**Clean-air transfer robot for generation 4 display glass**

**Who needs it**
- Builders of display lines order one robot at a time to move bare sheets between cassettes and process stations in a cleanroom at normal pressure.
- 20 a year. Each is set up for its buyer's line and must be serviceable on site.

**What it handles**
- Glass 730 x 920 x 0.7 mm, 1.2 kg, held from below without metal contact
- Payload 10 kg at the sheet's centre, on top of whatever holds it, for sheets on trays
- Reports whether a sheet is present and held

**Motion**
- Existing stations: sheet underside 950 to 1,600 mm above the robot's mounting face, with 30 mm more each way to pick and release
- Straight reach: sheet centre to 1,450 mm from the turning axis
- Stations spread over 270°
- Lift 400 mm/s, turn 145°/s, reach 1,700 mm/s
- Repeats within 0.2 mm

**Limits**
- Footprint 550 x 500 mm; mass 240 kg
- With the sheet drawn in, everything turns inside a radius of 850 mm
- Cassette: 40 mm free between sheets; only the middle 520 mm of the width is open

**Surroundings**
- ISO 14644-1 class 5, air flowing downward; wear particles must leave below
- If power fails, the load stays up and the sheet stays held; the works' vacuum continues

**Fits to**
- Stand: four M12 at 450 x 400 mm
- DN 100 exhaust duct from below
- House vacuum, -53 kPa, 6 mm tube
- Existing controller: 200 V servo amplifiers for 1.55 kW of motors in total, and 24 V DC

**Maker**
- A small machine builder with its own machining and assembly. Outside suppliers cover sheet metal, castings, forgings, extrusions, mouldings, printing, composites, grinding, coatings and catalogue drives.

**Design reasoning**

## What the stations demand

The lift needs 1,600 - 950 + 2 x 30 = 710 mm. Three load cases size the rest:

- **Arm out.** 10 kg at full reach, 1,657 mm in this layout, puts 163 N m on the column before the arm's own weight.
- **Lifting.** I estimate 102 kg on the inner stage, payload included, and 40 kg on a middle stage that rises half as fast. The drive feels 122 kg, or 1,200 N.
- **Turning with the sheet drawn in.** The inertia is about 7.5 kg m².

## The main choices

| Question | Taken | Weighed against it | Why the other loses |
|---|---|---|---|
| Lift | two stages of 400 mm | one column | Arm and hand take 220 mm, so the body may be 700 mm high. One column needs 710 + 180 mm of guide = 890 mm. |
| Driving both stages | two ball screws, one motor | a belt that doubles the stroke | Its stretch appears directly as height error. Here 1 mm of belt is 20/300 = 0.07 mm of lift. |
| Reach | two equal links, coupled by belts | a linear slide | It leaves an open slot over 1.1 m long under the glass. |
| Leads across the turn | a coiled ribbon | slip rings | 270° needs no endless turning, and sliding contacts wear. |

## Lifting 800 mm from a 655 mm body

The frame is two milled aluminium uprights between base and top plates. Each stage runs on two size 25 rails with two blocks each. A 750 W servo on the middle stage turns a left-hand 25 x 10 screw through a 24:60 belt. A 60:60 belt turns a nut that climbs a right-hand 25 x 10 screw standing in the frame. One screw turn therefore lifts the arm 20 mm, and 3,000 rpm gives 3,000 x 24/60 x 20 / 60 = 400 mm/s.

Rated thrust is 2.39 N m x 2.5 x 2π / 0.02 m x 0.85 = 1,590 N against 1,200 N. The motor's 3.2 N m brake holds 2,500 N by the same working without losses.

## A straight line past the column

Both links are 470.5 mm between axes, which suits belts of 174 and 154 whole teeth. A 74-tooth pulley fixed at the shoulder drives 37 teeth at the elbow. A 24-tooth pulley on the elbow post drives 48 at the wrist. The elbow turns twice as far as the shoulder and the wrist turns back by half of that, so the hand runs straight and keeps its heading.

The lower link swings from 38° behind to 58° ahead of square. That moves the wrist 2 x 470.5 x (sin 38° + sin 58°) = 1,377 mm. At 104°/s the hand peaks at 1,708 mm/s.

From 45° behind, an inward overrun to the fully squeezed stop would put the hand's back at about 907 mm, outside the turning circle. From 38° it ends at 941 x sin 53° + 92 = 843 mm. The links then close to 76°, so the upper belt's idler sits on the side away from the lower link, where it still comes out downward.

Turn and reach each have a 400 W servo and a 100:1 strain-wave gear: 1.27 x 100 x 0.68 = 86 N m rated, 260 N m peak.

- **Reach:** bringing 20 kg of hand and payload to 1.7 m/s in 0.3 s asks 20 x 5.7 x 0.94 = 107 N m, plus the links. That is above the rated torque but well inside the peak.
- **Turn, drawn in:** 7.5 kg m² x 2.53 rad/s / 0.3 s = 63 N m.
- **Turn, arm out:** the payload alone asks 10 x 1.657² x 2.53 / 0.3 = 232 N m. Hand and arm take that past 260 N m, so full turning speed is only for the drawn-in arm. Question to the buyer: may it turn slower with the arm out? A longer ramp would reach 145°/s, but bring the end stops over three times the energy and pull a 10 kg tray outward with 10 x 2.53² x 1.657 = 106 N, far beyond its grip.

The gear is rated at 137 N m; its permitted short peak must be confirmed at 260 N m. The lower belt pulls 260 / 0.094 = 2,770 N at peak, against about 3,500 N that its steel cords should bear. Its 900 N of preload keeps the slack run taut only up to 2 x 900 x 0.094 = 169 N m. Against jumping teeth, more preload (1,385 N for the full peak) or a lower torque limit has to be worked out.

Two 90 x 140 tapered roller bearings carry the turn. Crossed-roller rings carry shoulder, elbow and wrist, because each takes the overhang in one short bearing. Screwed lids 6 mm thick close both links into boxes against twist.

## A fork that fits between sheets

Two fingers stand 455 mm apart over their outer edges. A plain 75 x 8 mm finger has a second moment of 3,200 mm⁴; a 14 mm rib underneath raises it to about 28,000 near the root. From the rib to the glass is 27 mm. Carbon composite would droop less, but needs moulds and bonded inserts for 20 pairs a year. Shims under the finger holders take out the droop from dead weight.

Four cups hold the sheet: 4 x 53 kPa x 191 mm² = 40 N, against 12 N of weight. Acetal pins carry the rest of it. A 10 kg tray asks 10 x 5.7 = 57 N sideways; acetal and rubber give about 0.2 x 98 + 0.5 x 40 = 40 N. For trays the controller is therefore set to start and stop reach in 0.6 s, emergency stops included, which asks 28 N; the turn gets the same ramp, as it also twists the tray. When the mains fail, the motors' shorted windings brake instead, and how hard they do so has to be worked out, for trays and for bare sheets, which slip above 0.5 x 40 / 1.2 = 17 m/s². If a limit switch of turn or reach opens, or its lead breaks, the motor stops at peak torque, harder than in 0.3 s, and a tray would slip. That stop has still to be made gentler for trays. The vacuum valve is open without power. A pressure switch reports the grip, and a fibre head beside each finger reports presence.

## Sending wear downward

Gaps of 1 mm surround both sliding tubes and the neck. A sinking lift displaces (0.049 + 0.103) m² x 0.2 m/s = 1.8 m³/min. A fan in the base plate, rated 3 m³/min in free air, is to draw that down into the duct; its flow against the duct's resistance has to be worked out.

Two energy chains carry the leads up the lift. For the turn, five leads lie in a ribbon wound three turns round a spool. Cable and vacuum tube then run inside the hollow shafts and links.

## Materials and processes for twenty a year

At this volume nothing repays a mould or a casting pattern.

| Pieces | Material | Process | What it asks of the shape |
|---|---|---|---|
| Plates, uprights, links, hand base | aluminium 6061-T6 | milled, anodised | rounded pocket corners, holes from few sides |
| Column, stage cap, drums, hubs | aluminium 6061-T6 | turned | round forms, flats and slots last |
| Pulleys | aluminium 6061-T6 | turned, toothed | teeth open to one end |
| Turn and reach shafts, turn housing, elbow post | steel C45 | turned, nickel plated | bearing seats in line |
| Fingers, fixing plate | aluminium 7075-T6 | milled | fingers skimmed on both faces to stay flat |
| Casing, stage tube, guards | stainless 304 | laser cut, bent or rolled | constant thickness, simple bends |
| Most lids, column shells | aluminium 5052-H32 | laser cut, some rolled | flat blanks |
| Rest pins; stop blocks | acetal; urethane | turned; milled from sheet | plain sections |

Servos, gears, ball screws, rails, bearings, belts, chains, fan, valve, sensors and connectors are bought.

## Building it and getting back in

The tower is built first: deck, cheeks, pillars and uprights, each set from the one inside it. Both cheeks are dowelled to the deck. Of the pillars and uprights only the right-hand ones are dowelled, so the left ones settle to their rails. Turn drive, coil, reach drive, column and lift drive follow. The tower then stands on the equipped base plate and takes top plate, stage tube and cap. Arm, hand, fingers and casing come last.

Before a lift belt is slackened, a 12 mm rod goes through upright, pillar and cheek on each side. Two shells come off the raised column and open 140 x 266 mm windows to coil and plugs. The hand comes off by six screws reached through a plug in the upper link's lid.

## Against the brief

| Target | Verdict |
|---|---|
| Sheet at 950 to 1,600 mm, ±30 | met: 883 to 1,683 mm |
| Reach 1,450 mm | met: 1,657 mm |
| 270° of turn | met: 330° |
| Lift 400 mm/s, reach 1,700 mm/s | speeds met: 400 and 1,708 mm/s; lift thrust met: 1,590 N against 1,200 N; reach stays inside its peak torque, but its motor's heating over the buyer's cycle is still to be calculated |
| Turn 145°/s | met drawn in; missed with the arm out |
| Payload 10 kg | lift thrust met; gear peak and bearing ratings to be confirmed, a 10 kg tray would slip with a 0.3 s ramp, so it gets 0.6 s: 28 N against about 40 N of grip, to be tested; missed when a limit switch stops turn or reach |
| 0.2 mm repeatability | to be tested |
| Footprint; mass | met: 485 x 451 mm over the connectors; 210 kg |
| 850 mm turning radius | met: 825 mm at the sheet's front corners |
| 40 mm slot, 520 mm opening | width met: fingers 455 mm, hand 510 mm; depth up to 27 + 2.8 + 5.3 = 35 mm with 10 kg, the sheets' own sag to be added, then tested |
| Signals for sheet present and sheet held | met: two fibre heads; pressure switch set to -40 kPa, between -2 open and -53 held |
| No metal on the glass | met: rubber and acetal |
| Class 5; wear leaving below | to be tested |
| Power failure | load stays up: brake 2,500 N against 1,200 N; cups stay under vacuum while the house's lasts, but grip under braking isn't shown yet, with sheet or tray |
| Stand, duct, vacuum, controller | met: four 13.5 mm holes at 450 x 400 mm, 100.5 mm duct socket, 6 mm fitting, 750 + 2 x 400 = 1,550 W |
| Service on site | lift belts, coil, plugs and hand can be reached; the way to change arm belts and drives is still to be planned |

Weak spots, both still open:

- With 10 kg at full reach I expect the arm to sag 2.8 mm and the fingertips another 5.3 mm, with a first resonance near 5.6 Hz. The move must settle before the sheet is set down. The time to come within 0.2 mm must be calculated; if the buyer's cycle can't spare it, links and fingers must become stiffer.
- Holding the load when a lift belt breaks is missed. The lift's only brake is on the motor, so a broken lift belt lets one or both stages drop onto their stops. The rotary nut must get a spring-applied brake that also drops when its speed departs from the motor's; with the motor's brake it holds both stages whichever belt breaks, and its torque and room have to be worked out.

## No release while the lift can fall

The model that follows doesn't have the nut's brake, and that holds up its release.

design.py (build123d, millimetres) builds the pieces and their assembly, and ends with product, the parts list, where each made piece names the folder of its shop programs. Its other words: bodies: what moves as one, the first standing still; joins: how the copies of a body hold; joints: a tree, each at 0 in the pose drawn; couples: gears, screws, belts and cables; cables: drawn only; order: each copy with the way it comes from, and how far; show: about six seconds of the product at work; stands: false if it is held, hung or bolted down; mounted: what a wall, door or bench holds; yearly: how many are made in a year; spec: the ratings, loads, sizes and flows of such a product; turn: leaves its place by turning; drives: what moves each axis; tools: tool points with their payload; unit: two parts of one bought reducer or screw. Part 1 of 5:

FILE: design.py
"""Single-arm cleanroom robot for generation 4 glass: telescopic lift, turn, and a belt-coupled straight reach."""
import math
from collections import namedtuple
from functools import cache

from build123d import *


def circle(count, diameter, first=0, centre=(0, 0)):
    """Points evenly spaced on a bolt circle."""
    return [polar(diameter / 2, first + 360 * k / count, centre) for k in range(count)]


def polar(radius, angle, centre=(0, 0)):
    return centre[0] + radius * math.cos(math.radians(angle)), centre[1] + radius * math.sin(math.radians(angle))


def four(x, y, centre=(0, 0)):
    return [(centre[0] + i * x, centre[1] + j * y) for i in (1, -1) for j in (1, -1)]


def both_sides(points):
    return [(side * x, y) for side in (1, -1) for x, y in points]


def tip(pulley):
    """Outside diameter of an HTD pulley."""
    pitch, count = PULLEYS[pulley]
    return round(count * pitch / math.pi - 2 * PITCH_LINE[pitch], 2)


# ---- Axes
STAGE_STROKE = 400  # each of the two lift stages
TURN_RANGE = 330
LINK = 470.5  # suits belts of 174 and 154 teeth
RETRACTED, EXTENDED = 38, -58  # the lower link's angle from +x; the hand's back stays inside 850 even with the stop block squeezed
# Past each end of its stroke a stage opens a limit switch, then meets its buffers, then metal. The switch's quick stop takes 4.5 of a stage from full speed
LIMIT_TRAVEL, OVERTRAVEL, SOLID_TRAVEL = 2, 4, 10
SCREW_LEAD, GEAR_RATIO = 10, 100
SERVOS = {400: (60, 50, 70, 14, 30, 110, 7), 750: (80, 70, 90, 19, 35, 130, 9)}  # flange, pilot, bolt circle, shaft, its length, body, flange thickness

# ---- Fits and fasteners (ISO 273 medium clearance, ISO 4762 heads)
FIT, WIDE_FIT, SLIP = 0.04, 0.15, 0.2  # off a pilot in an H7 bore; off a large pilot; off a spigot in a tube
PRESS, LIGHT_PRESS = 0.03, 0.01  # on a large and on a small pressed bearing ring
LEAD_IN = 0.5
DOWEL_PLAY, DOWEL_FLOAT = 0.02, 2  # across and along a dowel's slot, which clocks a piece that another dowel or a pilot has placed
PITCH = {3: 0.5, 4: 0.7, 5: 0.8, 6: 1, 8: 1.25, 10: 1.5, 16: 2}
TAP_DRILL = {3: 2.5, 4: 3.3, 5: 4.2, 6: 5, 8: 6.8, 10: 8.5, 16: 14}
CLEARANCE = {3: 3.4, 4: 4.5, 5: 5.5, 6: 6.6, 8: 9, 10: 11}
COUNTERBORE = {3: 6, 4: 7.5, 5: 9.5, 6: 10.5, 8: 14, 10: 17}
SINK = {3: 3.5, 4: 4.5, 5: 5.5, 6: 6.5, 8: 8.5, 10: 10.5}
HEAD = {3: 5.5, 4: 7, 5: 8.5, 6: 10, 8: 13, 10: 16}
HEX_KEY = {3: 2.5, 4: 3, 5: 4, 6: 5, 8: 6, 10: 8}
COUNTERSINK = {3: 6.72, 4: 8.96}  # ISO 10642
DRILL_POINT = 140
SHEET, THIN_SHEET, TAPPED_SHEET, LID_T, LID_GAP = 2, 1, 3, 3, 0.3
BUFFER_D, BUFFER_H, BUFFER_STUD = 25, 15, (6, 6)  # with the drive dead, three take the lift's 30 J and the 23 J of its fall in 5.5
# End stops of turn and reach: past the range a limit switch stops the motor, and a degree later a pin meets a block of 90 Shore A urethane in a groove.
# Squeezed by 30%, a block still has room to bulge. The turn's has then taken 34 J at 2.8 kN in 21 degrees, the reach's 23 J at 3.6 kN in 12; at full speed they bring 24 and 16 J.
Stop = namedtuple("Stop", "radius groove depth pin angle width height")  # the last three are the block's
TURN_STOP, REACH_STOP = Stop(77, 38, 12, 12, 70, 30, 10), Stop(73, 26, 22, 20, 40, 19, 20)
LIMIT_ANGLE, OVERRUN = 2, 3  # past the range, to the switch and to the block
SADDLE, SADDLE_WINDOW, SADDLE_SCREW = (10, 20, 22), (15, 17.5), (0, 16)  # cable saddles
# HTD belts, ISO 13050: each pulley's pitch and teeth, then by pitch the belt's sizes and the groove's depth, root radius and tip radius
PULLEYS = {"motor": (5, 24), "lift": (5, 60), "shoulder": (8, 74), "elbow": (8, 37), "post": (8, 24), "wrist": (8, 48), "idler": (8, 24)}
PITCH_LINE, BELT_BACK, GROOVE, BELT_FLANGE = {5: 0.57, 8: 0.69}, {5: 1.7, 8: 2.2}, {5: (2.15, 1.55, 0.48), 8: (3.6, 2.6, 0.8)}, 6
# Belt tensioners: flat rollers on the backs of the lift's aramid belts, and toothed idlers inside the arm's, whose steel cords are never bent backwards
ROLLER_D, ROLLER_BORE, ROLLER_W, THROW = {5: 35, 8: tip("idler")}, 20, 29, 4.5
BELT_STRETCH = 1.001  # a belt is drawn as tensioned, which is 900 N in the lower link's
ECCENTRIC = (0, [(ROLLER_BORE - FIT, ROLLER_W), (26, ROLLER_W + 4)], [])

# Turned pieces are (start, [(diameter, up to), ...], [(bore, up to), ...]) along their own z, then the top and bottom chamfers if they are not lead-ins.

# ---- Frame
BASE_W, BASE_D, BASE_T, BASE_CORNER = 485, 430, 20, 10
ANCHORS, ANCHOR_D = four(225, 200), 13.5  # M12 bolts into the stand, at 450 x 400
BODY_H, TOP_T, CORNER, TOP_CHAMFER = 655, 20, 50, 5
TOP_Z = BODY_H - TOP_T
UPRIGHT_H = TOP_Z - BASE_T
COVER_X, COVER_Y, SEAM = 240, 212.5, 0.25
COVER_H, COVER_MID = UPRIGHT_H - 1, BASE_T + UPRIGHT_H / 2
COVER_HOLE, WINDOW_HOLE = 5.2, 4.2  # wide enough for the scatter of two bends
COVER_SCREWS = [(across, up) for up in (-270, -90, 90, 270) for across in (6, -6)]
WALL_X, WALL_Y = COVER_X - SHEET, COVER_Y - SHEET
TOP_BORE, SEAL_RING_D, SEAL_RING_BORE, SEAL_RING_SCREWS = 370, 390, 364, circle(6, 378, 30)
EYE_HOLES, PLUG_D = four(200, 130), 22
WEB_SCREWS, FLANGE_SCREWS = [(225, y) for y in (-60, 0, 60)], [(188, y) for y in (-76, 76)]
UPRIGHT_DOWELS = [(225, y) for y in (-30, 30)]  # the right upright is the datum; the left one has none, and settles to its rail
UPRIGHT_Y, UPRIGHT_FLANGE, UPRIGHT_TOE = 86, 20, 178
POST_W, POST_T, POST_TENON = 30, 10, 4
POST_Y = WALL_Y - POST_T / 2
POST_SCREWS = four(8, POST_Y)
# The fan outdoes the 1.8 m3/min that the sinking column displaces. The stand is open under it, and the works' exhaust duct plugs into the base plate.
FAN, FAN_T, FAN_BORE, FAN_SCREWS = 92, 25, 88, four(41.25, 41.25)
RECESS_Z, FAN_Z = 15, 11  # the stage floor sinks into the base plate when the lift overruns
DUCT_SOCKET, DUCT_SCREWS = (100.5, 6), circle(4, 130)  # for a DN 100 duct and its flange
BASE_BUFFERS = [(194, 123), (194, 161), (-184, 144)]  # under the drive bridge's feet
STOP_POSTS, STOP_POST_W = [(174, 108), (86, 185)], BUFFER_D  # over the bridge, each side of the standing screw
FOOT_W, FOOT_L, FOOT_H, FOOT_SCREWS = 40, 76, 20, [(0, 28), (0, -28)]  # of the standing screw
NAMEPLATE_AT, NAMEPLATE, NAMEPLATE_SCREWS = (138, 581), (48, 42), both_sides([(19, -8)])

# ---- Connector panel and services
PANEL_X, PANEL_H, PANEL_FOOT = (16, 156), 108, 24
WINDOW_X, WINDOW_TOP = (26, 146), 116
PANEL_SCREWS = [(x, z) for x in (21, 151) for z in (34, 121)]
PANEL_FOOT_SCREWS = [(x, 17 - WALL_Y) for x in (22, 150)]
POWER_AT, POWER_FLANGE, POWER_CUTOUT = (57, 72), 50.8, 42  # MS3102 shell size 28
POWER_SCREWS = four(19.85, 19.85, POWER_AT)
DSUBS = {37: ((99, 76), 63.5), 25: ((127, 66), 47)}  # pins: place and screw pitch, IEC 60807
DSUB_BACKS = {37: 32, 25: 10}  # the encoder cables' screens end all round in a can on the 37-pin socket
FITTINGS = [(117, 107), (136, 107)]
BOARD_AT, BOARD_W, BOARD_D, BOARD_T, SPACER = (88, -125), 130, 84, 1.6, 8
BOARD_HOLES = four(BOARD_W / 2 - 5, BOARD_D / 2 - 5)
BOARD_ROOM, BOARD_EAVES, BOARD_NOTCH, CELL_WINDOW = 30, 20, ((-26, 40), -22), (24, 56)  # a cover keeps the board's leads from the lift's harness
CELL_AT, CELL_HOLDER_HOLES = (-16, 8), [(6, 23.24), (-6, -23.24)]  # AA holder, Keystone 2460
SOCKETS = {"cell": (-15, -30), "signals": (30, -30), "hand": (-48, 12), "turn limit": (-50, 22), "reach limit": (-34, 22), "fan": (-38, 34),
           "low limit": (26, 34), "high limit": (42, 34), "valve": (54, -12)}
VALVE_AT, VALVE = (175, -150), (20, 50, 32)
VALVE_SCREWS, EARTH_AT = [(0, 19), (0, -19)], (5, -140)

# ---- Lift guides: size 25 rails
RAIL_W, RAIL_H, RAIL_L, RAIL_SEAT, GUIDE_H = 23, 22, 600, 2, 36
RAIL_HOLES = [30 + 60 * k for k in range(10)]
BLOCK_W, BLOCK_L, BLOCK_HOLES = 48, 84, four(17.5, 17.5)
FRAME_RAIL_X, FRAME_RAIL_Z, FRAME_BLOCKS = 215, 33, (83, 183)
STAGE_RAIL_X, STAGE_RAIL_Z, STAGE_BLOCKS = 150, 46, (96, 192)
LIMIT_X, SENSOR_L, SENSING_GAP = 194, 40, 1
DOG_X, DOG_Z, DOG_H, DOG_SCREWS = (150, 202), 90, 20, (157, 171)
LIMITS = [(LIMIT_X, z) for z in (DOG_Z - DOG_H / 2 - LIMIT_TRAVEL, DOG_Z + DOG_H / 2 + STAGE_STROKE + LIMIT_TRAVEL)]
# Before a lift belt is slackened, a 12 rod goes through upright, pillar and cheek on each side, with each stage raised so far
LOCK_D, LOCK_Y, LOCK_Z, LOCK_RISE = 12.5, 34, 335, 125

# ---- Middle stage
FLOOR_Z, FLOOR_T, FLOOR_X = 26, 16, 175
STAGE_Z = FLOOR_Z + FLOOR_T
LEDGE_Z, CAP_Z, CAP_SPIGOT, CAP_T = 229, 648, 8, 14
STAGE_TUBE_D, TUBE_PLAY, COLUMN_D = 362, 0.5, 250  # tube and cap are flush, so no ledge closes on the top plate
STAGE_TUBE_Z = LEDGE_Z + 2
STAGE_TUBE_H = CAP_Z + CAP_SPIGOT - STAGE_TUBE_Z - TUBE_PLAY
SHOE_R, SHOE_T, SHOE_Y, SHOE_END, SHOE_ANGLE = 155, 15, 42, 36, 28  # four shoes on the pillars' ledges carry the tube and draw it round
SHOE_SCREWS = [(x, 48.5) for x in (155, 166)]
STAGE_CAP = (0, [(STAGE_TUBE_D - 2 * SHEET - TUBE_PLAY, CAP_SPIGOT), (STAGE_TUBE_D, CAP_T)], [(COLUMN_D + 2, CAP_T)], 1.5)
PILLAR_X, PILLAR_Y, PILLAR_FOOT_X, PILLAR_FOOT_Y = 175, 35, FRAME_RAIL_X - GUIDE_H, 55
CAP_SCREWS = [(163, y) for y in (-26, 26)]
PILLAR_SCREWS, PILLAR_DOWELS = [(163, y) for y in (-42, 42)], [(163, y) for y in (-26, 26)]
DRIVE_Y = 148
LIFT_MOTOR_AT, LIFT_SCREW_AT, STANDING_SCREW_AT = (-135, DRIVE_Y), (0, DRIVE_Y), (130, DRIVE_Y)
CUSHIONS, CUSHION_D, CUSHION_H = both_sides([(28, DRIVE_Y)]), 16, 9.5  # the inner stage's own stops, above and below; they are soft, so the buffers take most of a stalled motor's thrust
BALL_SCREW_D, TOP_JOURNAL, DRIVE_JOURNAL, SCREW_FLATS, SCREW_FOOT = 25, 15, 20, 18, 3
SCREW_RISE, LOCK_NUT_H = 7, 9.6  # the standing screw lifts so far to let a new belt under its foot
TOP_BEARING = (TOP_JOURNAL, 28, 7)  # 6902
BRIDGE_X, BRIDGE_Y, BRIDGE_H, BRIDGE_CLEAR, BRIDGE_SPAN = (-195, 204), (90, 198), 70, 40, (-172, 184)
BRIDGE_TOP, LIFT_MOTOR_Z = STAGE_Z + BRIDGE_H, 93
BRIDGE_SCREWS = [(194, 104), (194, 180), (-184, 104), (-184, 184)]
BRIDGE_DOWELS = [(194, 142), (-184, 144)]
THRUST_D, THRUST_W = 42, 24  # a pair of 7004
BEARING_CAP, BEARING_CAP_SCREWS = (0, [(70, 8)], [(34, 8)]), circle(4, 56, 45)
ROTARY_D, ROTARY_NUT_D, ROTARY_FLANGE, ROTARY_SCREWS, ROTARY_NUT_SCREWS = 66, 52, 9, circle(6, 76), circle(6, 40)
LIFT_BELT_W, KEY_W, KEY_DEPTH = 15, 6, 2.8
PULLEY_Z, PULLEY_H = 44, 18
SCREW_PULLEY = (0, [(tip("lift") + BELT_FLANGE, 2), (tip("lift"), PULLEY_H)], [(DRIVE_JOURNAL, PULLEY_H)], 0)
NUT_PULLEY = (1, [(tip("lift"), PULLEY_H), (tip("lift") + BELT_FLANGE, 20), (60, 38)], [(27, 36), (ROTARY_NUT_D, 38)], LEAD_IN, 0)
MOTOR_PULLEY = (1, [(tip("motor"), PULLEY_H), (tip("motor") + BELT_FLANGE, 20), (36, 27)], [(19, 27)], LEAD_IN, 0)
SET_SCREW_Z = 23.5
SHAFT_END = PULLEY_Z + PULLEY_H + MOTOR_PULLEY[0] - LIFT_MOTOR_Z + SERVOS[750][4]
PULLEY_RETAINER = (-3, [(32, SHAFT_END)], [(0, 0), (26, SHAFT_END)])  # on the motor's shaft end: the pulley can't drop out of its belt
PULLEY_SPACER = (0, [(26, 8)], [(DRIVE_JOURNAL + 0.1, 8)])
MOTOR_ROLLER, NUT_ROLLER, KEY_WAY_D = (-80, 114.5), (65, 100), 26  # a key reaches each eccentric, through base plate and floor or through the bridge
BELT_WINDOW = [(182, BRIDGE_Y[1], 4), (182, 96, 50), (100, 96, 20), (85, 114, 8), (45, 114, 8), (30, 96, 20), (-54, 96, 50), (-54, BRIDGE_Y[1], 4)]  # both belts come off downward
STOP_POST_H, BUFFER_Z = TOP_Z - BRIDGE_TOP - STAGE_STROKE - OVERTRAVEL - BUFFER_H, FLOOR_Z - OVERTRAVEL - BUFFER_H

# ---- Cable loops of the lift: two standing energy chains, 30 x 15 inside, with leads rated for bends of five diameters
# The fixed run of each stands in a trough that is held at both ends, and the moving run in a guide; they keep the links 4 from the column and 6 from the stage tube.
LOOP_R, LOOP_TOP = 38, 400
OUTER_LOOP, INNER_LOOP = (-180, -145.5), (0, -148)  # middles; the outer one bends along y, the inner along x
CLAMP_W, CLAMP_T, CLAMP_H, CLAMP_RISE, CLAMP_SCREWS = 38, 23, 38, 81, both_sides([(9, 0)])
SHELF, POWER_LAYER, SIGNAL_LAYER = (-1.5, -0.5), 3.5, -4.5  # from the chain's middle, outward: a shelf parts motor leads and tube from the others
CHAIN_PITCH, STANDING_LINKS = 20, 10  # the links next to a chain's fixed end never bend
TROUGH_W, LEAD_GATE = CLAMP_W + 1, CLAMP_RISE - CLAMP_H / 2  # the side on which the leads come in is open so far up
TROUGH_FOOT, TROUGH_FOOT_HOLES = 45, (26, 38)  # from the back; the screws lie ahead of the lips, where a key reaches them
TOE, TOE_H, TOE_HOLE = 35, 16, 29  # likewise for the inner trough, which stands on its lips
TROUGH_TONGUE, TONGUE_HOLE = (6.5, 6), 7  # a trough's top stands in a blind hole
INNER_GUIDE_Z, GUIDE_ARM, ARM_FOOT, ARM_FOOT_HOLES = 54, (50, 74), 32, (13, 25)  # the inner guide hangs on the front tie by an arm
# The coil's leads part from the chains' at a rack on the front tie, which gives each a place along it and a seat's diameter
# Motor, encoder, hand and limit switch each have a plug that fits no other's socket
SCREENED_PLUG, PLUG_NECK = (15, 60), 13  # the rack's jaws sit in its neck, and take the pull when it is parted
RACK_SEATS = {"reach power": (-44, PLUG_NECK), "tube": (-29, 9), "hand": (-17, 9), "turn power": (-4, 6), "reach limit": (6.5, 9), "turn encoder": (16, 5), "reach encoder": (29, PLUG_NECK)}
RACK_X, RACK_SCREWS, RACK_D, RACK_T, RACK_GAP = (-63, 47), (-57, 42), 15, 10, 0.5
PLUG_Z, RACK_Z = 106, 110

# ---- Inner stage
DECK_Z, DECK_T, DECK_BOSS, DECK_BORE = 218, 20, 2, 160
DECK_TOP = DECK_Z + DECK_T
TONGUE_Y, TONGUE_STEP = 123.5, 3.5  # the seat screws' heads lie below the deck's top
CHEEK_X, CHEEK_T, CHEEK_Y, CHEEK_Z = STAGE_RAIL_X - GUIDE_H, 20, 55, STAGE_Z + SOLID_TRAVEL
CHEEK_MID = CHEEK_X - CHEEK_T / 2
FLOOR_CUSHIONS, CUSHION_SINK = both_sides([(CHEEK_MID, 0)]), CUSHION_H + OVERTRAVEL - SOLID_TRAVEL
CHEEK_SCREWS, CHEEK_DOWELS = [(CHEEK_MID, y) for y in (-40, 40)], [(CHEEK_MID, 0)]
TIE_Z, TIE_H, TIE_T, TIE_SCREWS = 62, 66, 10, four(CHEEK_MID, 24)
TIE_MID = TIE_Z + TIE_H / 2
RACK_Y = -CHEEK_Y - TIE_T - RACK_D
SEAT_W, SEAT_D, SEAT_H, NUT_D, NUT_FLANGE = 62, 48, 70, 40, 12
SEAT_SCREWS = circle(4, 51, 45)
NUT_SCREWS = SEAT_SCREWS + circle(2, 51)  # DIN 69051 flange of a 25 x 10 nut
COLUMN_BORE, COLUMN_H = 230, 416
COLUMN_TUBE = (0, [(COLUMN_D, COLUMN_H)], [(COLUMN_BORE, 6), (228.6, COLUMN_H - 6), (COLUMN_BORE, COLUMN_H)])  # 10 x 1/2 inch tube
# With the lift raised, two flush shells come off the column's waist. The windows under them lead to the coil and its clamp, the reach motor's plugs and the limit switch.
WAIST, SHELL_T, SHELL_GAP, HATCH = (48, 398), 3, 0.15, (140, 266, 20, (0, 222))  # the gap is in degrees
WAIST_D, SHELL_H = COLUMN_D - 2 * SHELL_T, WAIST[1] - WAIST[0] - 2 * LID_GAP
HATCH_SCREWS = [(angle, z) for angle in (-80, 0, 80) for z in (12, SHELL_H - 12)] + [(angle, SHELL_H / 2) for angle in (-80, 80)]
TUBE_SCREWS = [polar(120, a + b) for a in (40, 65, 115, 140) for b in (0, 180)]
NECK_D, RING_T = 120, 10
COLUMN_RING, RING_SCREWS = (-4, [(COLUMN_BORE - SLIP, 0), (COLUMN_D, RING_T)], [(NECK_D + 2, RING_T)]), circle(8, 240, 22.5)
CABLE_SLOT_Y, CABLE_SLOT = -102, (52, 20)  # it passes the coil's plugs
HOUSING_FLAT = -CABLE_SLOT_Y - CABLE_SLOT[1] / 2  # on the turn housing's flange, which leaves the slot open

# ---- Turn and reach drives: 400 W servos and size 32 strain-wave gears
GEAR_D, SPLINE_T, FLEX_H, FLEX_PILOT, FLANGE_T = 110, 20, 24, 26, 16
GEAR_SCREWS, FLEX_SCREWS = circle(12, 100, 15), circle(8, 40, 22.5)
MOTOR_FLANGE = (0, [(GEAR_D, FLANGE_T), (85 - FIT, FLANGE_T + 2)], [(SERVOS[400][1], FLANGE_T + 2)])
TURN_GEAR_Z, REACH_GEAR_Z = 201, 584
SHAFT_BORE, SHAFT_FLOOR = 55, 10
TAPER_BORE, TAPER_D, TAPER_W, TAPER_SEATS = 90, 140, 32, (28, 152)  # 32018
HOUSING_D, HOUSING_H, HOUSING_FLANGE = 165, 158, (DECK_TOP + DECK_BOSS - TURN_GEAR_Z, 53)
TURN_HOUSING = (-3, [(DECK_BORE - WIDE_FIT, HOUSING_FLANGE[0]), (196, HOUSING_FLANGE[1]), (HOUSING_D, HOUSING_H)],
                [(GEAR_D, 0), (86, 22), (128, TAPER_SEATS[0]), (TAPER_D, HOUSING_H)])
HOUSING_SCREWS, TURN_CAP_SCREWS = circle(8, 181, 22.5), circle(8, 153, 22.5)
COLLAR_D, TURN_SHAFT_H, TURN_SENSOR_Z, TURN_MARK_D = 102, 160, 90, 25
TURN_SHAFT = (-3, [(FLEX_PILOT - FIT, 0), (TAPER_BORE + PRESS, TAPER_SEATS[0] + TAPER_W - FLEX_H), (COLLAR_D, TAPER_SEATS[1] - TAPER_W - FLEX_H),
                   (TAPER_BORE + PRESS, TAPER_SEATS[1] - FLEX_H), (TAPER_BORE - WIDE_FIT, TURN_SHAFT_H)],
              [(0, SHAFT_FLOOR), (SHAFT_BORE, TURN_SHAFT_H)])
TURN_CAP_D, TURN_CAP_T, SEAL_D, SEAL_W = 200, 28, 110, 8
SHIM_T = 2.8  # ground to the gap that is measured on each drive, plus 0.03 of preload
TURN_CAP = (SHIM_T, [(TAPER_D - WIDE_FIT, HOUSING_H - TAPER_SEATS[1]), (TURN_CAP_D - WIDE_FIT, TURN_CAP_T)], [(128, 5), (94, TURN_CAP_T - SEAL_W), (SEAL_D, TURN_CAP_T)])
TURN_CAP_TOP = TURN_GEAR_Z + TAPER_SEATS[1] + TURN_CAP_T
SLIDER_ANGLE, TURN_PIN_OUT = 30, 10  # 330 degrees leave no room for blocks in the pin's groove, so the pin stands on a slider between them
# The turn's five leads are sleeved edge to edge into a ribbon, which winds and unwinds like a clock spring on the spool, inside a cup that stands still
SPOOL_Z, SPOOL_D, SPOOL_FLOOR, SPOOL_H, RIBBON_W, RIBBON_T, COIL_R, COIL_TURNS = TURN_CAP_TOP + 1, 194, 14, 38, 22, 6, (97, 53), 3
COIL_SPOOL = (0, [(SPOOL_D, SPOOL_FLOOR), (TAPER_BORE, SPOOL_H), (50 - WIDE_FIT, SPOOL_H + 3)], [(TAPER_BORE, 3), (40, SPOOL_H + 3)])
COIL_CUP_D, COIL_CUP_BORE, CUP_SKIRT, CUP_FLOOR, CUP_H = 226, 220, 22, SPOOL_Z + SPOOL_FLOOR - TURN_CAP_TOP, 47  # its floor is flush with the spool's
COIL_CUP = (-CUP_SKIRT, [(COIL_CUP_D, CUP_H)], [(TURN_CAP_D, 0), (SPOOL_D + 1, CUP_FLOOR), (COIL_CUP_BORE, CUP_H)])
CUP_GATE, RISE_AT = (-20, 28), (-4, -105.5)  # the leads come up through a gate that is open from top to bottom, so they are laid in and not threaded
RIBBON_CLAMP_ANGLE, RIBBON_CLAMP_W, RIBBON_CLAMP_T, CLAMP_LAND = -62, 16, 9, 8  # it holds the ribbon on the cup's wall, at the coil's own height
RIBBON_CLAMP_Z, RIBBON_CLAMP_H = CUP_FLOOR + 0.5 - CLAMP_LAND, RIBBON_W + 1 + 2 * CLAMP_LAND
RIBBON_SEAT = COIL_CUP_BORE / 2 - RIBBON_T + 0.3  # it squeezes the ribbon's sleeve by 0.3
COIL_SLOT_AT, COIL_SLOT = (18, -56), (44, 20)  # with its grommet out, it passes the motor's plugs
SUPPORT_Z, SUPPORT_T, SUPPORT_FLOOR = SPOOL_Z + SPOOL_H, 18, 15
DRUM_D, DRUM_BORE, DRUM_Z = 180, 160, SUPPORT_Z + SUPPORT_T
DRUM_H, DRUM_WINDOW = REACH_GEAR_Z - DRUM_Z, (60, 90, 12, (0, 62))
SUPPORT_BASE = (0, [(186, SUPPORT_T), (DRUM_BORE - SLIP, SUPPORT_T + 3)], [(50, SUPPORT_FLOOR), (88, SUPPORT_T + 3)])
SUPPORT_DRUM = (0, [(DRUM_D, DRUM_H)], [(DRUM_BORE, DRUM_H)])
BUSH_HOLE, DRUM_PORT_Z, SHAFT_PORT = 12.5, 555, 15  # the hand's lead and tube pass the drum and the reach shaft in rubber bushes
DRUM_PLUGS, DRUM_PLUG_Z = {"reach limit": (8, -68), "tube": (19, -68), "hand": (30, -68)}, 482  # the coil's other leads end behind the drum's window
SUPPORT_SCREWS, DRUM_SCREWS = circle(8, 72), circle(8, 170, 22.5)

# ---- Crossed-roller rings: bore, outside, width, inner and outer bolt circles, holes
SHOULDER_RING, ARM_RING = (80, 165, 22, 97, 148, 10), (55, 120, 15, 65, 105, 8)
ARM_RECESS = ARM_RING[0] + 0.1  # takes the end of the pulley's spigot, whose size is the bearing's
SHOULDER_INNER, SHOULDER_OUTER = (circle(SHOULDER_RING[5], d) for d in SHOULDER_RING[3:5])
ARM_INNER, ARM_OUTER = (circle(ARM_RING[5], d, 22.5) for d in ARM_RING[3:5])
ARM_HUB_D, ARM_LEDGE_BORE = 78, 94
SHOULDER_Z = 681
NECK_H, NECK_FLANGE, NECK_SLOT, NECK_SLOT_X, STEADY_Z = SHOULDER_Z - REACH_GEAR_Z, 14, (42, 62), 2, 28
STEADY = (65, 85, 10)  # 6813
SHOULDER_HOUSING = (-3, [(DRUM_BORE - SLIP, 0), (DRUM_D, NECK_FLANGE), (NECK_D, NECK_H - 3), (112, NECK_H), (SHOULDER_RING[0] - FIT, NECK_H + 9)],
                    [(GEAR_D, 0), (87, STEADY_Z), (STEADY[1] - PRESS, STEADY_Z + STEADY[2]), (78, STEADY_Z + STEADY[2] + 2), (72, NECK_H + 9)])
CABLE_HOLE_Z = sum(NECK_SLOT) / 2
MARK_D, MARK_ANGLE = 14, 10  # from a mark's middle to where its switch opens

# ---- Lower link
SHOULDER_R, ELBOW_R, LOWER_Z, LOWER_H, LINK_CHAMFER = 130, 80, 692, 70, 2.5
HUB_Z, HUB_SPIGOT, LOWER_FLOOR = 667, 200, 10
HUB_STEP = CAP_Z + CAP_T + SOLID_TRAVEL - HUB_Z  # so far it is no wider than the column, and sinks into the stage cap
SHOULDER_HUB = (0, [(COLUMN_D, HUB_STEP), (2 * SHOULDER_R, LOWER_Z - HUB_Z), (HUB_SPIGOT - WIDE_FIT, LOWER_Z - HUB_Z + LOWER_FLOOR)],
                [(NECK_D + 2, SHOULDER_Z - HUB_Z), (SHOULDER_RING[1], LOWER_Z - HUB_Z + LOWER_FLOOR)])
HUB_SCREWS = circle(8, 232, 22.5)
TOP_LID_RIM, TOP_LID_END = 8, 152
TOP_LID_SCREWS = [(145, 0), (-114, 0)] + [(x, side * y) for x, y in ((145, 86), (58, 106), (-57, 98)) for side in (1, -1)]
SHOULDER_WALL, LOWER_WALL, END_WALL, LID_RIM = 26, 14, 22, 2
# The lid under each link closes it to a box: 110 N m of twist asks 300 N of a screw that grips with 670
BOX_LID_T, BOX_SCREW_INSET, LID_PLUG_D = 6, 8, 52  # plugs lead to the wrist's screws and to the tensioners
SHOULDER_ROOM_END, LOWER_ROOM, LOWER_LID = 138, (135, 365), (SHOULDER_R + 1, LINK - 28)
ROOM_FLARE = 16  # over a link's length the shoulder room's sides draw in this much less than the link's, to clear the belt's runs
IDLER_ROOM, IDLER_WALL = (345, 444), 12
LOWER_CEILING, LOWER_ROOF, LOWER_RIB = 43, 8, (285, 315)
LOWER_LID_SCREWS = [(x, side * round(SHOULDER_R - (SHOULDER_R - ELBOW_R) * x / LINK - BOX_SCREW_INSET)) for x in range(142, 423, 40) for side in (1, -1)]
# An idler in each run of the lower belt: together they take up 3.4, and set against each other they phase the elbow
LOWER_ROLLERS, LOWER_SADDLE = [(390, y) for y in (41, -41)], (sum(LOWER_RIB) / 2, 0)
LOWER_BELT_Z, LOWER_BELT_W, UPPER_BELT_Z, UPPER_BELT_W = 706, 25, 778, 20  # where the pulleys' teeth start
SHOULDER_PULLEY_Z, SHOULDER_WEB = SHOULDER_Z + SHOULDER_RING[2], 15
SHOULDER_PULLEY = (-8, [(SHOULDER_RING[0] - FIT, 0), (112, 1), (tip("shoulder") + BELT_FLANGE, 3), (tip("shoulder"), 29)],
                   [(72, SHOULDER_WEB), (114, 29)], 0)
PLATE_Z, PLATE_T, PLATE_W, PLATE_D, PLATE_HUB = 735, 12, 60, 236, 112
REACH_SHAFT_H, REACH_FLANGE = PLATE_Z + 2 - REACH_GEAR_Z - FLEX_H, 100
REACH_SHAFT = (-3, [(FLEX_PILOT - FIT, 0), (STEADY[0] - FIT, STEADY_Z + STEADY[2] - FLEX_H), (68, REACH_SHAFT_H - 12), (REACH_FLANGE - FIT, REACH_SHAFT_H)],
               [(0, SHAFT_FLOOR), (SHAFT_BORE, REACH_SHAFT_H)])
PLATE_HUB_SCREWS, PLATE_HUB_DOWEL, PLATE_END_SCREWS, PLATE_END_DOWELS = circle(6, 82), [polar(41, 30)], four(17, 109.5), [(0, 111), (0, -111)]
POST_BASE_T, POST_PILOT, POST_D, POST_BORE, POST_FLANGE, POST_H = 20, 34, 44, 26, 7, 100
POST_BASE = (0, [(150, POST_BASE_T)], [(0, 4), (POST_PILOT, POST_BASE_T)], LEAD_IN, 2)
POST_BASE_SCREWS, POST_BASE_DOWELS = [polar(68, a) for a in (-100, -50, 0, 50, 100)], [polar(68, a) for a in (-75, 75)]
ELBOW_POST = (-3, [(POST_PILOT - FIT, 0), (70, POST_FLANGE), (POST_D - FIT, POST_H)], [(POST_BORE, POST_H)])
POST_TOP_CIRCLE, POST_TOP_ANGLES = 35, range(30, 360, 60)
POST_FOOT_SCREWS, POST_TOP_SCREWS = circle(6, 58, 30), [polar(POST_TOP_CIRCLE / 2, a) for a in POST_TOP_ANGLES]
POST_PULLEY = (-2, [(tip("post") + BELT_FLANGE, 0), (tip("post"), UPPER_BELT_W + 1)],
               [(POST_D, LOWER_Z + POST_H - UPPER_BELT_Z), (POST_BORE, UPPER_BELT_W + 1)], 0)
CLAMP_RING_D = 48  # under it six screws hold the post pulley with 100 N m, twice what the turn's peak asks

# ---- Upper link
ELBOW_Z = LOWER_Z + LOWER_H - ARM_RING[2]
UPPER_Z, UPPER_H = 765, 50
ELBOW_BOSS = UPPER_Z - LOWER_Z - LOWER_H
UPPER_FLOOR, UPPER_CEILING, UPPER_ROOF, UPPER_WALL, UPPER_ROOM, UPPER_RIB, WRIST_SEAT = 10, 37, 6, 13, 34, (220, 250), 3
ELBOW_OPENING, ELBOW_CAP_T, ELBOW_CAP_SCREWS = 116, 6, circle(4, 126, 45)
ELBOW_CAP = (-2, [(ELBOW_OPENING - SLIP, 0), (138, ELBOW_CAP_T)], [(108, ELBOW_CAP_T - 2), (0, ELBOW_CAP_T)], 2)
ELBOW_PULLEY = (0, [(tip("elbow"), LOWER_BELT_W + 1), (tip("elbow") + BELT_FLANGE, LOWER_BELT_W + 3),
                    (ARM_HUB_D, ELBOW_Z - LOWER_BELT_Z), (ARM_RING[0] - FIT, UPPER_Z - LOWER_BELT_Z)], [(POST_D + 2, UPPER_Z - LOWER_BELT_Z)], LEAD_IN, 0)
ELBOW_WEB = 13.5
UPPER_LID_SCREWS = ([(x, side * (ELBOW_R - BOX_SCREW_INSET)) for x in range(125, int(LINK), 35) for side in (1, -1)]
                    + [polar(ELBOW_R - BOX_SCREW_INSET, a, (LINK, 0)) for a in range(-90, 91, 30)])
TONGUE_END = (62, 118)  # so far, at its -y and +y edges, the lid is thin, and slides out between the links
# With the arm drawn in, the lower link lies under the +y side, so the roller is on the other
UPPER_ROLLER, UPPER_DEEP, UPPER_SADDLE = (118, -27.5), 140, (sum(UPPER_RIB) / 2, 20)

# ---- Hand: its origin is the wrist axis, and it points to -y
WRIST_Z = UPPER_Z + UPPER_H - WRIST_SEAT
FLANGE_Z, WRIST_WEB, WRIST_BORE = WRIST_Z + ARM_RING[2], 14, 26
WRIST_PULLEY = (0, [(tip("wrist"), UPPER_BELT_W + 1), (tip("wrist") + BELT_FLANGE, UPPER_BELT_W + 3),
                    (ARM_HUB_D, WRIST_Z - UPPER_BELT_Z), (ARM_RING[0] - FIT, FLANGE_Z + 3 - UPPER_BELT_Z)],
                [(104, WRIST_WEB), (WRIST_BORE, FLANGE_Z + 3 - UPPER_BELT_Z)], LEAD_IN, 0)
HAND_Z, HAND_T, WING_T, HAND_X, HAND_BLOCK_X, HAND_FRONT, HAND_SIDE, HAND_APEX = 840, 36, 26, 255, 127, -182, -14, 98
HAND_TOP = HAND_Z + HAND_T
WRIST_PILOT, WRIST_SKIRT, WRIST_RELIEF = 80, 124, 2
WRIST_FLANGE = (-10, [(140, HAND_Z - FLANGE_Z), (WRIST_PILOT - FIT, HAND_Z - FLANGE_Z + 4)], [(WRIST_SKIRT, 0), (ARM_RECESS, 3.5), (WRIST_BORE, HAND_Z - FLANGE_Z + 4)])
WRIST_SCREWS, WRIST_DOWEL = circle(6, 104), [polar(52, 90)]
TOOL_SCREWS, TOOL_DOWEL = circle(6, 41), [polar(20.5, 30)]  # the hand comes off with its flange and goes back to the same heading
HAND_ROOF, HAND_ROOM, HAND_LID_AT, HAND_LID = 6, (224, 88), (0, -124.5), (246, 107)
HAND_SKIN, HAND_HOLLOW, WING_SKIN = 2.5, 74, 4  # pockets leave ribs from the holders to the wrist
HAND_POCKETS = [[(8, 61), (34, 51), (60, 12), (60, -14), (122, -62), (122, 39), (8, 88)], [(54, -22), (112, -68), (22, -68)], [(130, -57), (251, -57), (251, -18), (130, 35)]]
WING_POCKETS = [(xs, (-174, -70)) for xs in ((146, 182), (208, 234))]
HAND_LID_SCREWS = both_sides([(117.5, -90), (117.5, -160)]) + [(0, -173)]
HAND_PORTS = both_sides([(105, -126)])
FINGER_X, FINGER_W, FINGER_T, FINGER_Z = 190, 75, 8, 870
FINGER_ROOT, FINGER_KNEE, FINGER_TIP, TIP_W = -66, -590, -1258, 23
FINGER_TOP, FINGER_INNER, FINGER_OUTER = FINGER_Z + FINGER_T, FINGER_X - FINGER_W / 2, FINGER_X + FINGER_W / 2
HOLDER_W, HOLDER_T, HOLDER_BACK, SCREW_ROWS = 120, 8, -63, (-92, -167)
FINGER_SCREWS = [(FINGER_X + x, y) for x in (-20, 20) for y in SCREW_ROWS]
HOLDER_SCREWS = [(FINGER_X + x, y) for x in (-52, 52) for y in SCREW_ROWS]
# A shim under each holder screw levels the finger and spreads the screw's 10 kN at 26 MPa. They are picked in steps of 0.01, which is 0.15 at the tip
FINGER_SHIM, FINGER_SHIM_T = (16, 30, 6.5), 0.5
PAD_X, PAD_ROWS, PAD, PAD_T, CUP_D = 195, (-534, -895), 28, 3, 18
CUP_FLANGE, CUP_SQUEEZE, CUP_BOSS = 1.5, 0.3, 9  # the pad frame squeezes the flange by a fifth; the glass presses the lip down as far, and lies on the boss
PAD_SCREWS = [(9.5, 9.5), (-9.5, -9.5)]
# A finger's tip sinks 1 under its own weight, which shims 0.07 thicker in front take out, 0.8 more under the sheet, and 5.3 under 10 kg on the fork
RIB_W, RIB_H, RIB_Y, CHANNEL_Y, CHANNEL_W, STRIP_W = 16, 14, (-115, -915), (-127, -900), 5, 11  # under each finger
RIB_FLARE = (7, -186, -236)  # the rib widens outward ahead of the holder, and tapers from there
FINGER_SKIN, FINGER_EDGE, TIP_SPINE = 2.5, 4, 212  # pockets each side of the rib and ahead of it, between the screws
INNER_POCKETS, OUTER_POCKETS, TIP_POCKET = [(-208, -341), (-359, -418), (-494, -533), (-552, -800)], [(-240, -471), (-489, -721), (-739, -875)], (-925, -1075)
FEED_Y = -130
REST_PINS, PIN_H = [(167, -426), (217.5, -480), (217.5, -730), (217.5, -1086), (217.5, -1246)], 5
REST_PIN, PIN_FLOOR = (0, [(10, PIN_H)], [], 1), 1.8
GUARD_X, GUARD_Y, GUARD_L, GUARD_H = (131, 170), -274.5, 174, 10
GUARD_SCREWS = [(163, GUARD_Y + y) for y in (-75.5, 75.5)]
HEAD_AT, HEAD_PLATE = (143, -468), (134, 182, 54)  # fibre head, and its plate's x span and length
HEAD_SCREWS, HEAD_PLATE_SCREWS = [(HEAD_AT[0], HEAD_AT[1] + y) for y in (-7, 7)], [(174, HEAD_AT[1] + y) for y in (-18, 18)]
BOX_Y, BOX_W, BOX_D, BOX_H, CARRIER_T = -88, 200, 36, 23, 8
LAMP_AT, LAMP_D = (-88, 14), 5.5  # the amplifiers' lamps are seen through it
AMPLIFIER_X, AMPLIFIER, AMPLIFIER_SCREWS = 44, (64, 30, 10), [(22, 0), (-22, 0)]
BOX_PORTS = {(0, BOX_Y): BUSH_HOLE, (84, BOX_Y): 6.5, (-84, BOX_Y): 6.5}
# The pressure switch plugs into the tee, behind the 5.7 m of tube that throttle a leak: open cups read -2 kPa, a sheet -53, and it is set to -40
TEE_AT, TEE, TEE_PORT, PRESSURE_SWITCH, SWITCH_STEM = (0, -126), (24, 12, 11), 6, (13, 10, 26), (2, 8)  # the stem's length outside the tee and in it
LINE_PLUG, LINE_SPREAD, OVER_PLATE = (9, 28), 6, PLATE_Z + PLATE_T + 6  # lead and tube also part at the shoulder and in the hand
GLASS, GLASS_Y = (730, 920, 0.7), -859


# ================================================================ sketches and features

def outline(points, radius=0):
    """A polygon with rounded corners; a third number gives a corner its own radius."""
    with BuildSketch() as plan:
        Polygon(*[p[:2] for p in points], align=None)
        for p in points:
            if r := p[2] if len(p) > 2 else radius:
                fillet(plan.vertices().sort_by_distance((*p[:2], 0))[0], r)
    return plan.sketch


def oblong(xs, ys, radius=0):
    return outline([(xs[0], ys[0]), (xs[1], ys[0]), (xs[1], ys[1]), (xs[0], ys[1])], radius)


def plate(width, depth, radius=0, at=(0, 0)):
    return oblong((at[0] - width / 2, at[0] + width / 2), (at[1] - depth / 2, at[1] + depth / 2), radius)


def octagon(width, depth, corner):
    with BuildSketch() as plan:
        Rectangle(width, depth)
        chamfer(plan.vertices(), corner)
    return plan.sketch


def disc(diameter, *centres):
    with BuildSketch() as plan:
        with Locations(*(centres or [(0, 0)])):
            Circle(diameter / 2)
    return plan.sketch


def hexagon(across_flats):
    with BuildSketch() as plan:
        RegularPolygon(across_flats / 2, 6, major_radius=False)
    return plan.sketch


def arc_slot(radius, start, end, width):
    """The arc in which a stop pin or a screw runs from one angle to the other."""
    with BuildSketch() as plan:
        SlotArc(Edge.make_three_point_arc(*[polar(radius, a) for a in (start, (start + end) / 2, end)]), width)
    return plan.sketch


def sector(radius, start, end, width, corner=0):
    """A piece of a ring."""
    outer, inner = ([polar(radius + side * width / 2, a) for a in (start, (start + end) / 2, end)] for side in (1, -1))
    with BuildSketch() as plan:
        with BuildLine():
            ThreePointArc(*outer)
            Line(outer[2], inner[2])
            ThreePointArc(*inner[::-1])
            Line(inner[0], outer[0])
        make_face()
        if corner:
            fillet(plan.vertices(), corner)
    return plan.sketch


def angle_section(foot, height, t):
    """A sheet bent square, with its outer corner at the origin and an inside radius of one thickness."""
    return outline([(0, 0, 2 * t), (foot, 0), (foot, t), (t, t, t), (t, height), (0, height)])


def tangents(wheels):
    """For each (x, y, radius) of an anticlockwise loop, the directions in which it meets and leaves the wheel. A negative radius presses on the back."""
    leave = [math.degrees(math.atan2(b[1] - a[1], b[0] - a[0]) - math.acos((a[2] - b[2]) / math.dist(a[:2], b[:2]))) for a, b in zip(wheels, wheels[1:] + wheels[:1])]
    return [(leave[k - 1], leave[k - 1] + ((leave[k] - leave[k - 1]) % 360 if w[2] > 0 else -((leave[k - 1] - leave[k]) % 360))) for k, w in enumerate(wheels)]


def wrapped(wheels):
    """The area inside a band round those wheels."""
    arcs = [[polar(w[2], a, w[:2]) for a in (meet, (meet + leave) / 2, leave)] for w, (meet, leave) in zip(wheels, tangents(wheels))]
    with BuildSketch() as plan:
        with BuildLine():
            for arc, following in zip(arcs, arcs[1:] + arcs[:1]):
                ThreePointArc(*arc)
                Line(arc[2], following[0])
        make_face()
    return plan.sketch


def link_plan(root_radius, inset=0, start=None, end=None, corner=10):
    """A link's outline, drawn in by inset and cut square at start and end."""
    with BuildSketch() as plan:
        add(wrapped([(0, 0, root_radius - inset), (LINK, 0, ELBOW_R - inset)]))
        add(oblong((start or -LINK, end or 2 * LINK), (-LINK, LINK)), mode=Mode.INTERSECT)
        if cut := [v for v in plan.vertices() if any(x and abs(v.X - x) < 1e-4 for x in (start, end))]:
            fillet(cut, corner)
    return plan.sketch


def pad(sketch, start, end, plane=Plane.XY, mode=Mode.ADD):
    extrude(plane.offset(start) * sketch, amount=end - start, dir=plane.z_dir, mode=mode)


def pocket(sketch, start, end, plane=Plane.XY):
    pad(sketch, start, end, plane, Mode.SUBTRACT)


def half_section(start, outside, inside, top_edge=LEAD_IN, bottom_edge=LEAD_IN):
    """The (radius, z) corners of a turned piece, anticlockwise, with a lead-in on each outside corner."""
    steps = lambda rows: [(d / 2, z) for (d, end), begin in zip(rows, [start] + [r[1] for r in rows]) for z in (begin, end)]
    corners = steps(outside) + steps(inside or [(0, outside[-1][1])])[::-1]
    points = []
    for k, (before, p, after) in enumerate(zip(corners[-1:] + corners, corners, corners[1:] + corners[:1])):
        convex = (p[0] - before[0]) * (after[1] - p[1]) > (p[1] - before[1]) * (after[0] - p[0])
        size = {0: bottom_edge, 2 * len(outside) - 1: top_edge}.get(k, LEAD_IN)
        if convex and p[0] and min(math.dist(p, before), math.dist(p, after)) > size + 0.4:
            points += [tuple(a + (b - a) * size / math.dist(p, q) for a, b in zip(p, q)) for q in (before, after)]
        else:
            points.append(p)
    return points


def spin(points, mode=Mode.ADD):
    revolve(Plane.XZ * outline(points), Axis.Z, mode=mode)


def turn(profile):
    spin(half_section(*profile))


def seat(diameter, face, depth, at=(0, 0)):
    """A bore with a lead-in, from the height face; a negative depth goes upward."""
    r = diameter / 2
    sink((above if depth > 0 else below)(face, [at]), (r + LEAD_IN, 0), (r, LEAD_IN), (r, abs(depth)), (0, abs(depth)))


def groove(pulley, offset=0):
    """The groove on +x as three arcs of three points, tip, root and tip, or a line that runs so far outside the metal."""
    (depth, root, edge), outside = GROOVE[PULLEYS[pulley][0]], tip(pulley) / 2
    middle, corner = outside - depth + root, outside - edge
    mouth = math.degrees(math.acos((middle ** 2 + corner ** 2 - (root + edge) ** 2) / (2 * middle * corner)))
    x, y = polar(corner, mouth)
    flank = math.degrees(math.atan2(-y, middle - x)) % 360 - 360
    side = [polar(edge + offset, a, (x, y)) for a in (flank, (flank + mouth) / 2, mouth)]
    return [[(x, -y) for x, y in side[::-1]], [(side[0][0], -side[0][1]), (middle - root + offset, 0), side[0]], side]


def teeth(pulley, start, end):
    count, outside = PULLEYS[pulley][1], tip(pulley)
    turned = lambda points, k: [polar(math.hypot(*p), math.degrees(math.atan2(p[1], p[0])) + 360 * k / count) for p in points]
    arcs = groove(pulley)
    arcs.append([arcs[2][2], polar(outside / 2, 180 / count), *turned(arcs[0][:1], 1)])
    with BuildSketch() as rim:
        Circle(outside / 2 + 1)
        with BuildLine():
            for k in range(count):
                for arc in arcs:
                    ThreePointArc(*turned(arc, k))
        make_face(mode=Mode.SUBTRACT)
    pocket(rim.sketch, start, end)


def keyway(bore, start, end):
    pocket(oblong((0, bore / 2 + KEY_DEPTH), (-KEY_W / 2, KEY_W / 2)), start, end)  # DIN 6885, 6 x 6


# A spot is a place on a face, its z pointing out of the metal: holes are sunk there, and screws stand there.

def above(z, points=((0, 0),)):
    return [Pos(x, y, z) for x, y in points]


def below(z, points=((0, 0),)):
    return [Pos(x, y, z) * Rot(180, 0, 0) for x, y in points]


def facing_x(x, way, points):
    return [Pos(x, y, z) * Rot(0, 90 * way, 0) for y, z in points]

def facing_y(y, way, points):
    return [Pos(x, y, z) * Rot(-90 * way, 0, 0) for x, z in points]


def radial(radius, angle, z):
    return [Rot(0, 0, angle) * spot for spot in facing_x(radius, 1, [(0, z)])]


def shifted(points, by):
    return [(x + by[0], y + by[1]) for x, y in points]


def twice(spots):
    """The same on the opposite side of the column."""
    return spots + [Rot(0, 0, 180) * spot for spot in spots]


def sink(spots, *section):
    """A round hole through (radius, depth) corners at each spot."""
    corners = [(0, 0, 0)] + [(r, 0, -depth) for r, depth in section]
    tool = Solid.revolve(Face(Wire.make_polygon(corners)), 360, Axis.Z)
    with Locations(*spots):
        add(tool, mode=Mode.SUBTRACT)


def point(diameter, depth):
    return (diameter / 2, depth), (0, depth + diameter / 2 / math.tan(math.radians(DRILL_POINT / 2)))


def drill(spots, diameter, depth):
    sink(spots, (diameter / 2, 0), (diameter / 2, depth), (0, depth))


def tap(spots, size, depth):
    """A blind thread, drilled two pitches deeper."""
    sink(spots, (size / 2, 0), (size / 2, depth), (TAP_DRILL[size] / 2, depth), *point(TAP_DRILL[size], depth + 2 * PITCH[size]))


def tap_through(spots, size, depth):
    drill(spots, size, depth)


def ream(spots, size, depth):
    sink(spots, (size / 2, 0), (size / 2, depth), (size / 2 - 0.1, depth), *point(size - 0.2, depth + 0.6))


def dowel_slot(spot, datum, size, depth):
    """It points at the dowel or pilot that is the datum, so that their distance is free."""
    x, y, z = spot.position
    with BuildSketch() as plan:
        with Locations((x, y)):
            SlotOverall(size + DOWEL_FLOAT, size + DOWEL_PLAY, rotation=math.degrees(math.atan2(datum[1] - y, datum[0] - x)))
    pocket(plan.sketch, *sorted((z, z - depth * round(spot.z_axis.direction.Z))))


def hole_and_slot(spots, size, depth):
    """For two dowels that are pressed into the other piece."""
    ream(spots[:1], size, depth)
    dowel_slot(spots[1], tuple(spots[0].position), size, depth)


def clear(spots, size, depth):
    drill(spots, CLEARANCE[size], depth)


def counterbore(spots, size, depth, deep=None):
    wide, narrow, deep = COUNTERBORE[size] / 2, CLEARANCE[size] / 2, deep or SINK[size]
    sink(spots, (wide, 0), (wide, deep), (narrow, deep), (narrow, depth), (0, depth))


def countersink(spots, depth, size=3):
    r, mouth = CLEARANCE[size] / 2, COUNTERSINK[size] / 2
    sink(spots, (mouth, 0), (r, mouth - r), (r, depth), (0, depth))


def countersink_round(spots, depth, size=3):
    """In a round wall, where the cone is carried on into the air."""
    r, mouth = CLEARANCE[size] / 2, COUNTERSINK[size] / 2 + 1
    sink([spot * Pos(0, 0, 1) for spot in spots], (mouth, 0), (r, mouth - r), (r, depth + 2), (0, depth + 2))


def block_holes(heights, base=0):
    return [(y, z + dz - base) for z in heights for y, dz in BLOCK_HOLES]


# The outer chain's trough and guide on base plate and stage floor, then the inner chain's on stage floor and front tie; each has its back on its own +y, outside the bend
OUTER_ENDS = [(OUTER_LOOP[0], OUTER_LOOP[1] + y) for y in (-LOOP_R, LOOP_R)]
INNER_ENDS = [(INNER_LOOP[0] + x, INNER_LOOP[1]) for x in (-LOOP_R, LOOP_R)]
TROUGH_STANDS = [Pos(*at, z) * Rot(0, 0, turned) for at, z, turned in zip(OUTER_ENDS + INNER_ENDS, (BASE_T, STAGE_Z, STAGE_Z, INNER_GUIDE_Z), (180, 0, 90, -90))]
TROUGH_BACK, ARM_END = CLAMP_T / 2 + SHEET, INNER_LOOP[1] + CHEEK_Y + TIE_T
FOOT_SPOTS = [*[above(SHEET, [(0, TROUGH_BACK - y) for y in TROUGH_FOOT_HOLES])] * 2, above(SHEET, both_sides([(TROUGH_W / 4 - 1, TROUGH_BACK - TOE_HOLE)])),
              facing_x(ARM_END + SHEET, 1, [(CLAMP_T / 2 + y, sum(GUIDE_ARM) / 2) for y in ARM_FOOT_HOLES])]
TROUGH_FEET = [[tuple((stand * spot).position) for spot in spots] for stand, spots in zip(TROUGH_STANDS, FOOT_SPOTS)]
TONGUES = [tuple((stand * Pos(0, TROUGH_BACK - SHEET / 2)).position)[:2] for stand in TROUGH_STANDS[::2]]

# Cable saddles under the rib of each link, in the link's own coordinates
SADDLES = {"lower": below(LOWER_CEILING, [LOWER_SADDLE])[0], "upper": below(UPPER_CEILING, [UPPER_SADDLE])[0]}

# Belts: their pitch, their width, and anticlockwise each wheel's (x, y, radius of the belt's toothed side)
BACK_WHEEL, IDLER = -ROLLER_D[5] / 2 - BELT_BACK[5], ROLLER_D[8] / 2
BELTS = {"Motor belt": (5, LIFT_BELT_W, [(*LIFT_MOTOR_AT, tip("motor") / 2), (*MOTOR_ROLLER, BACK_WHEEL), (*LIFT_SCREW_AT, tip("lift") / 2)]),
         "Nut belt": (5, LIFT_BELT_W, [(*LIFT_SCREW_AT, tip("lift") / 2), (*NUT_ROLLER, BACK_WHEEL), (*STANDING_SCREW_AT, tip("lift") / 2)]),
         "Lower belt": (8, LOWER_BELT_W, [(0, 0, tip("shoulder") / 2), (*LOWER_ROLLERS[1], IDLER), (LINK, 0, tip("elbow") / 2), (*LOWER_ROLLERS[0], IDLER)]),
         "Upper belt": (8, UPPER_BELT_W, [(0, 0, tip("post") / 2), (*UPPER_ROLLER, IDLER), (LINK, 0, tip("wrist") / 2)])}
# The lift's belts pull 125 N at rated torque, 375 at peak and 80 on the brake. The lower link's pulls 900 and 2770 N, the upper link's 590 and 1770; their cords bear 3500 and 2800.
BELT_KINDS = {5: ("high-power, aramid cords", "rubber CR", 0.004), 8: ("polyurethane, high-flex steel cords", "TPU", 0.0065)}  # and grams a mm2


def belt_length(name):
    """As sold, in whole teeth."""
    pitch, _, wheels = BELTS[name]
    wheels = [(x, y, r + PITCH_LINE[pitch]) for x, y, r in wheels]
    wraps = sum(w[2] * math.radians(leave - meet) for w, (meet, leave) in zip(wheels, tangents(wheels)))
    spans = sum(math.sqrt(math.dist(a[:2], b[:2]) ** 2 - (a[2] - b[2]) ** 2) for a, b in zip(wheels, wheels[1:] + wheels[:1]))
    return pitch * round((wraps + spans) / BELT_STRETCH / pitch)


def throw_side(roller):
    """The lower link's eccentrics are turned away from the post base, which would cover their screws."""
    return 180 if roller in LOWER_ROLLERS else 0


def roller_screw(*rollers):
    """The eccentric stands at the middle of its throw, so it can tighten and slacken alike."""
    return [polar(THROW, throw_side(roller), roller) for roller in rollers]


# ================================================================ frame

def make_base_plate():
    with BuildPart() as part:
        pad(octagon(BASE_W, BASE_D, BASE_CORNER), 0, BASE_T)
        with BuildSketch() as recess:
            add(floor_plan())
            offset(amount=2)
        pocket(recess.sketch, RECESS_Z, BASE_T)
        pocket(plate(FAN + 4, FAN + 4, 8.5), FAN_Z, BASE_T)
        drill(above(BASE_T, ANCHORS), ANCHOR_D, BASE_T)
        pocket(disc(FAN_BORE), 0, BASE_T)
        drill(above(BASE_T, [STANDING_SCREW_AT]), COUNTERBORE[8], BASE_T)  # way to the standing screw's bolt
        counterbore(below(0, shifted(FOOT_SCREWS, STANDING_SCREW_AT)), 8, BASE_T)
        pocket(disc(KEY_WAY_D, *roller_screw(MOTOR_ROLLER)), 0, BASE_T)
        seat(DUCT_SOCKET[0], 0, -DUCT_SOCKET[1])
        tap(below(0, DUCT_SCREWS), 5, 10)
        counterbore(below(0, both_sides(WEB_SCREWS)), 10, BASE_T)
        counterbore(below(0, both_sides(FLANGE_SCREWS)), 8, BASE_T)
        counterbore(below(0, POST_SCREWS), 4, BASE_T)
        hole_and_slot(above(BASE_T, UPRIGHT_DOWELS), 8, 10.5)
        drill(above(BASE_T, BASE_BUFFERS), BUFFER_D + 9, BASE_T - BUFFER_Z)  # with room to bulge
        tap_through(above(BUFFER_Z, BASE_BUFFERS), BUFFER_STUD[0], BUFFER_Z)
        tap_through(above(FAN_Z, FAN_SCREWS), 4, FAN_Z)
        tap(above(BASE_T, PANEL_FOOT_SCREWS + [p[:2] for p in TROUGH_FEET[0]]), 4, 12)
        tap(above(BASE_T, shifted(VALVE_SCREWS, VALVE_AT)), 4, 12)
        tap(above(BASE_T, shifted(BOARD_HOLES, BOARD_AT)), 3, 10)
        tap(above(BASE_T, [EARTH_AT]), 4, 12)
    return part.part


def tongue_hole(at):
    sink(below(0, [at]), (TONGUE_HOLE / 2, 0), *point(TONGUE_HOLE, TROUGH_TONGUE[1] + 1))


def make_top_plate():
    with BuildPart() as part:
        pad(octagon(BASE_W, BASE_D, CORNER), 0, TOP_T)
        for side in (1, -1):
            edge = side * BASE_W / 2
            pocket(outline([(edge, TOP_T), (edge - side * TOP_CHAMFER, TOP_T), (edge, TOP_T - TOP_CHAMFER)]), -BASE_D / 2, BASE_D / 2, Plane.XZ)
            pocket(plate(POST_W + 6, POST_T + 0.2, 3, (0, side * POST_Y)), 0, POST_TENON + 0.5)
        pocket(disc(TOP_BORE), 0, TOP_T)
        pocket(disc(SEAL_RING_D), TOP_T - LID_T, TOP_T)
        tap(above(TOP_T - LID_T, SEAL_RING_SCREWS), 3, 7)
        counterbore(above(TOP_T, both_sides(WEB_SCREWS)), 10, TOP_T)
        counterbore(above(TOP_T, both_sides(FLANGE_SCREWS)), 8, TOP_T)
        tap_through(above(TOP_T, EYE_HOLES), 16, TOP_T)
        hole_and_slot(below(0, UPRIGHT_DOWELS), 8, 10.5)
        seat(TOP_JOURNAL + 1, 0, -2 * SCREW_RISE, STANDING_SCREW_AT)  # only a steady: the rotary nut centres the screw
        tap(below(0, STOP_POSTS), 8, 13)
        tongue_hole(TONGUES[0])
    return part.part
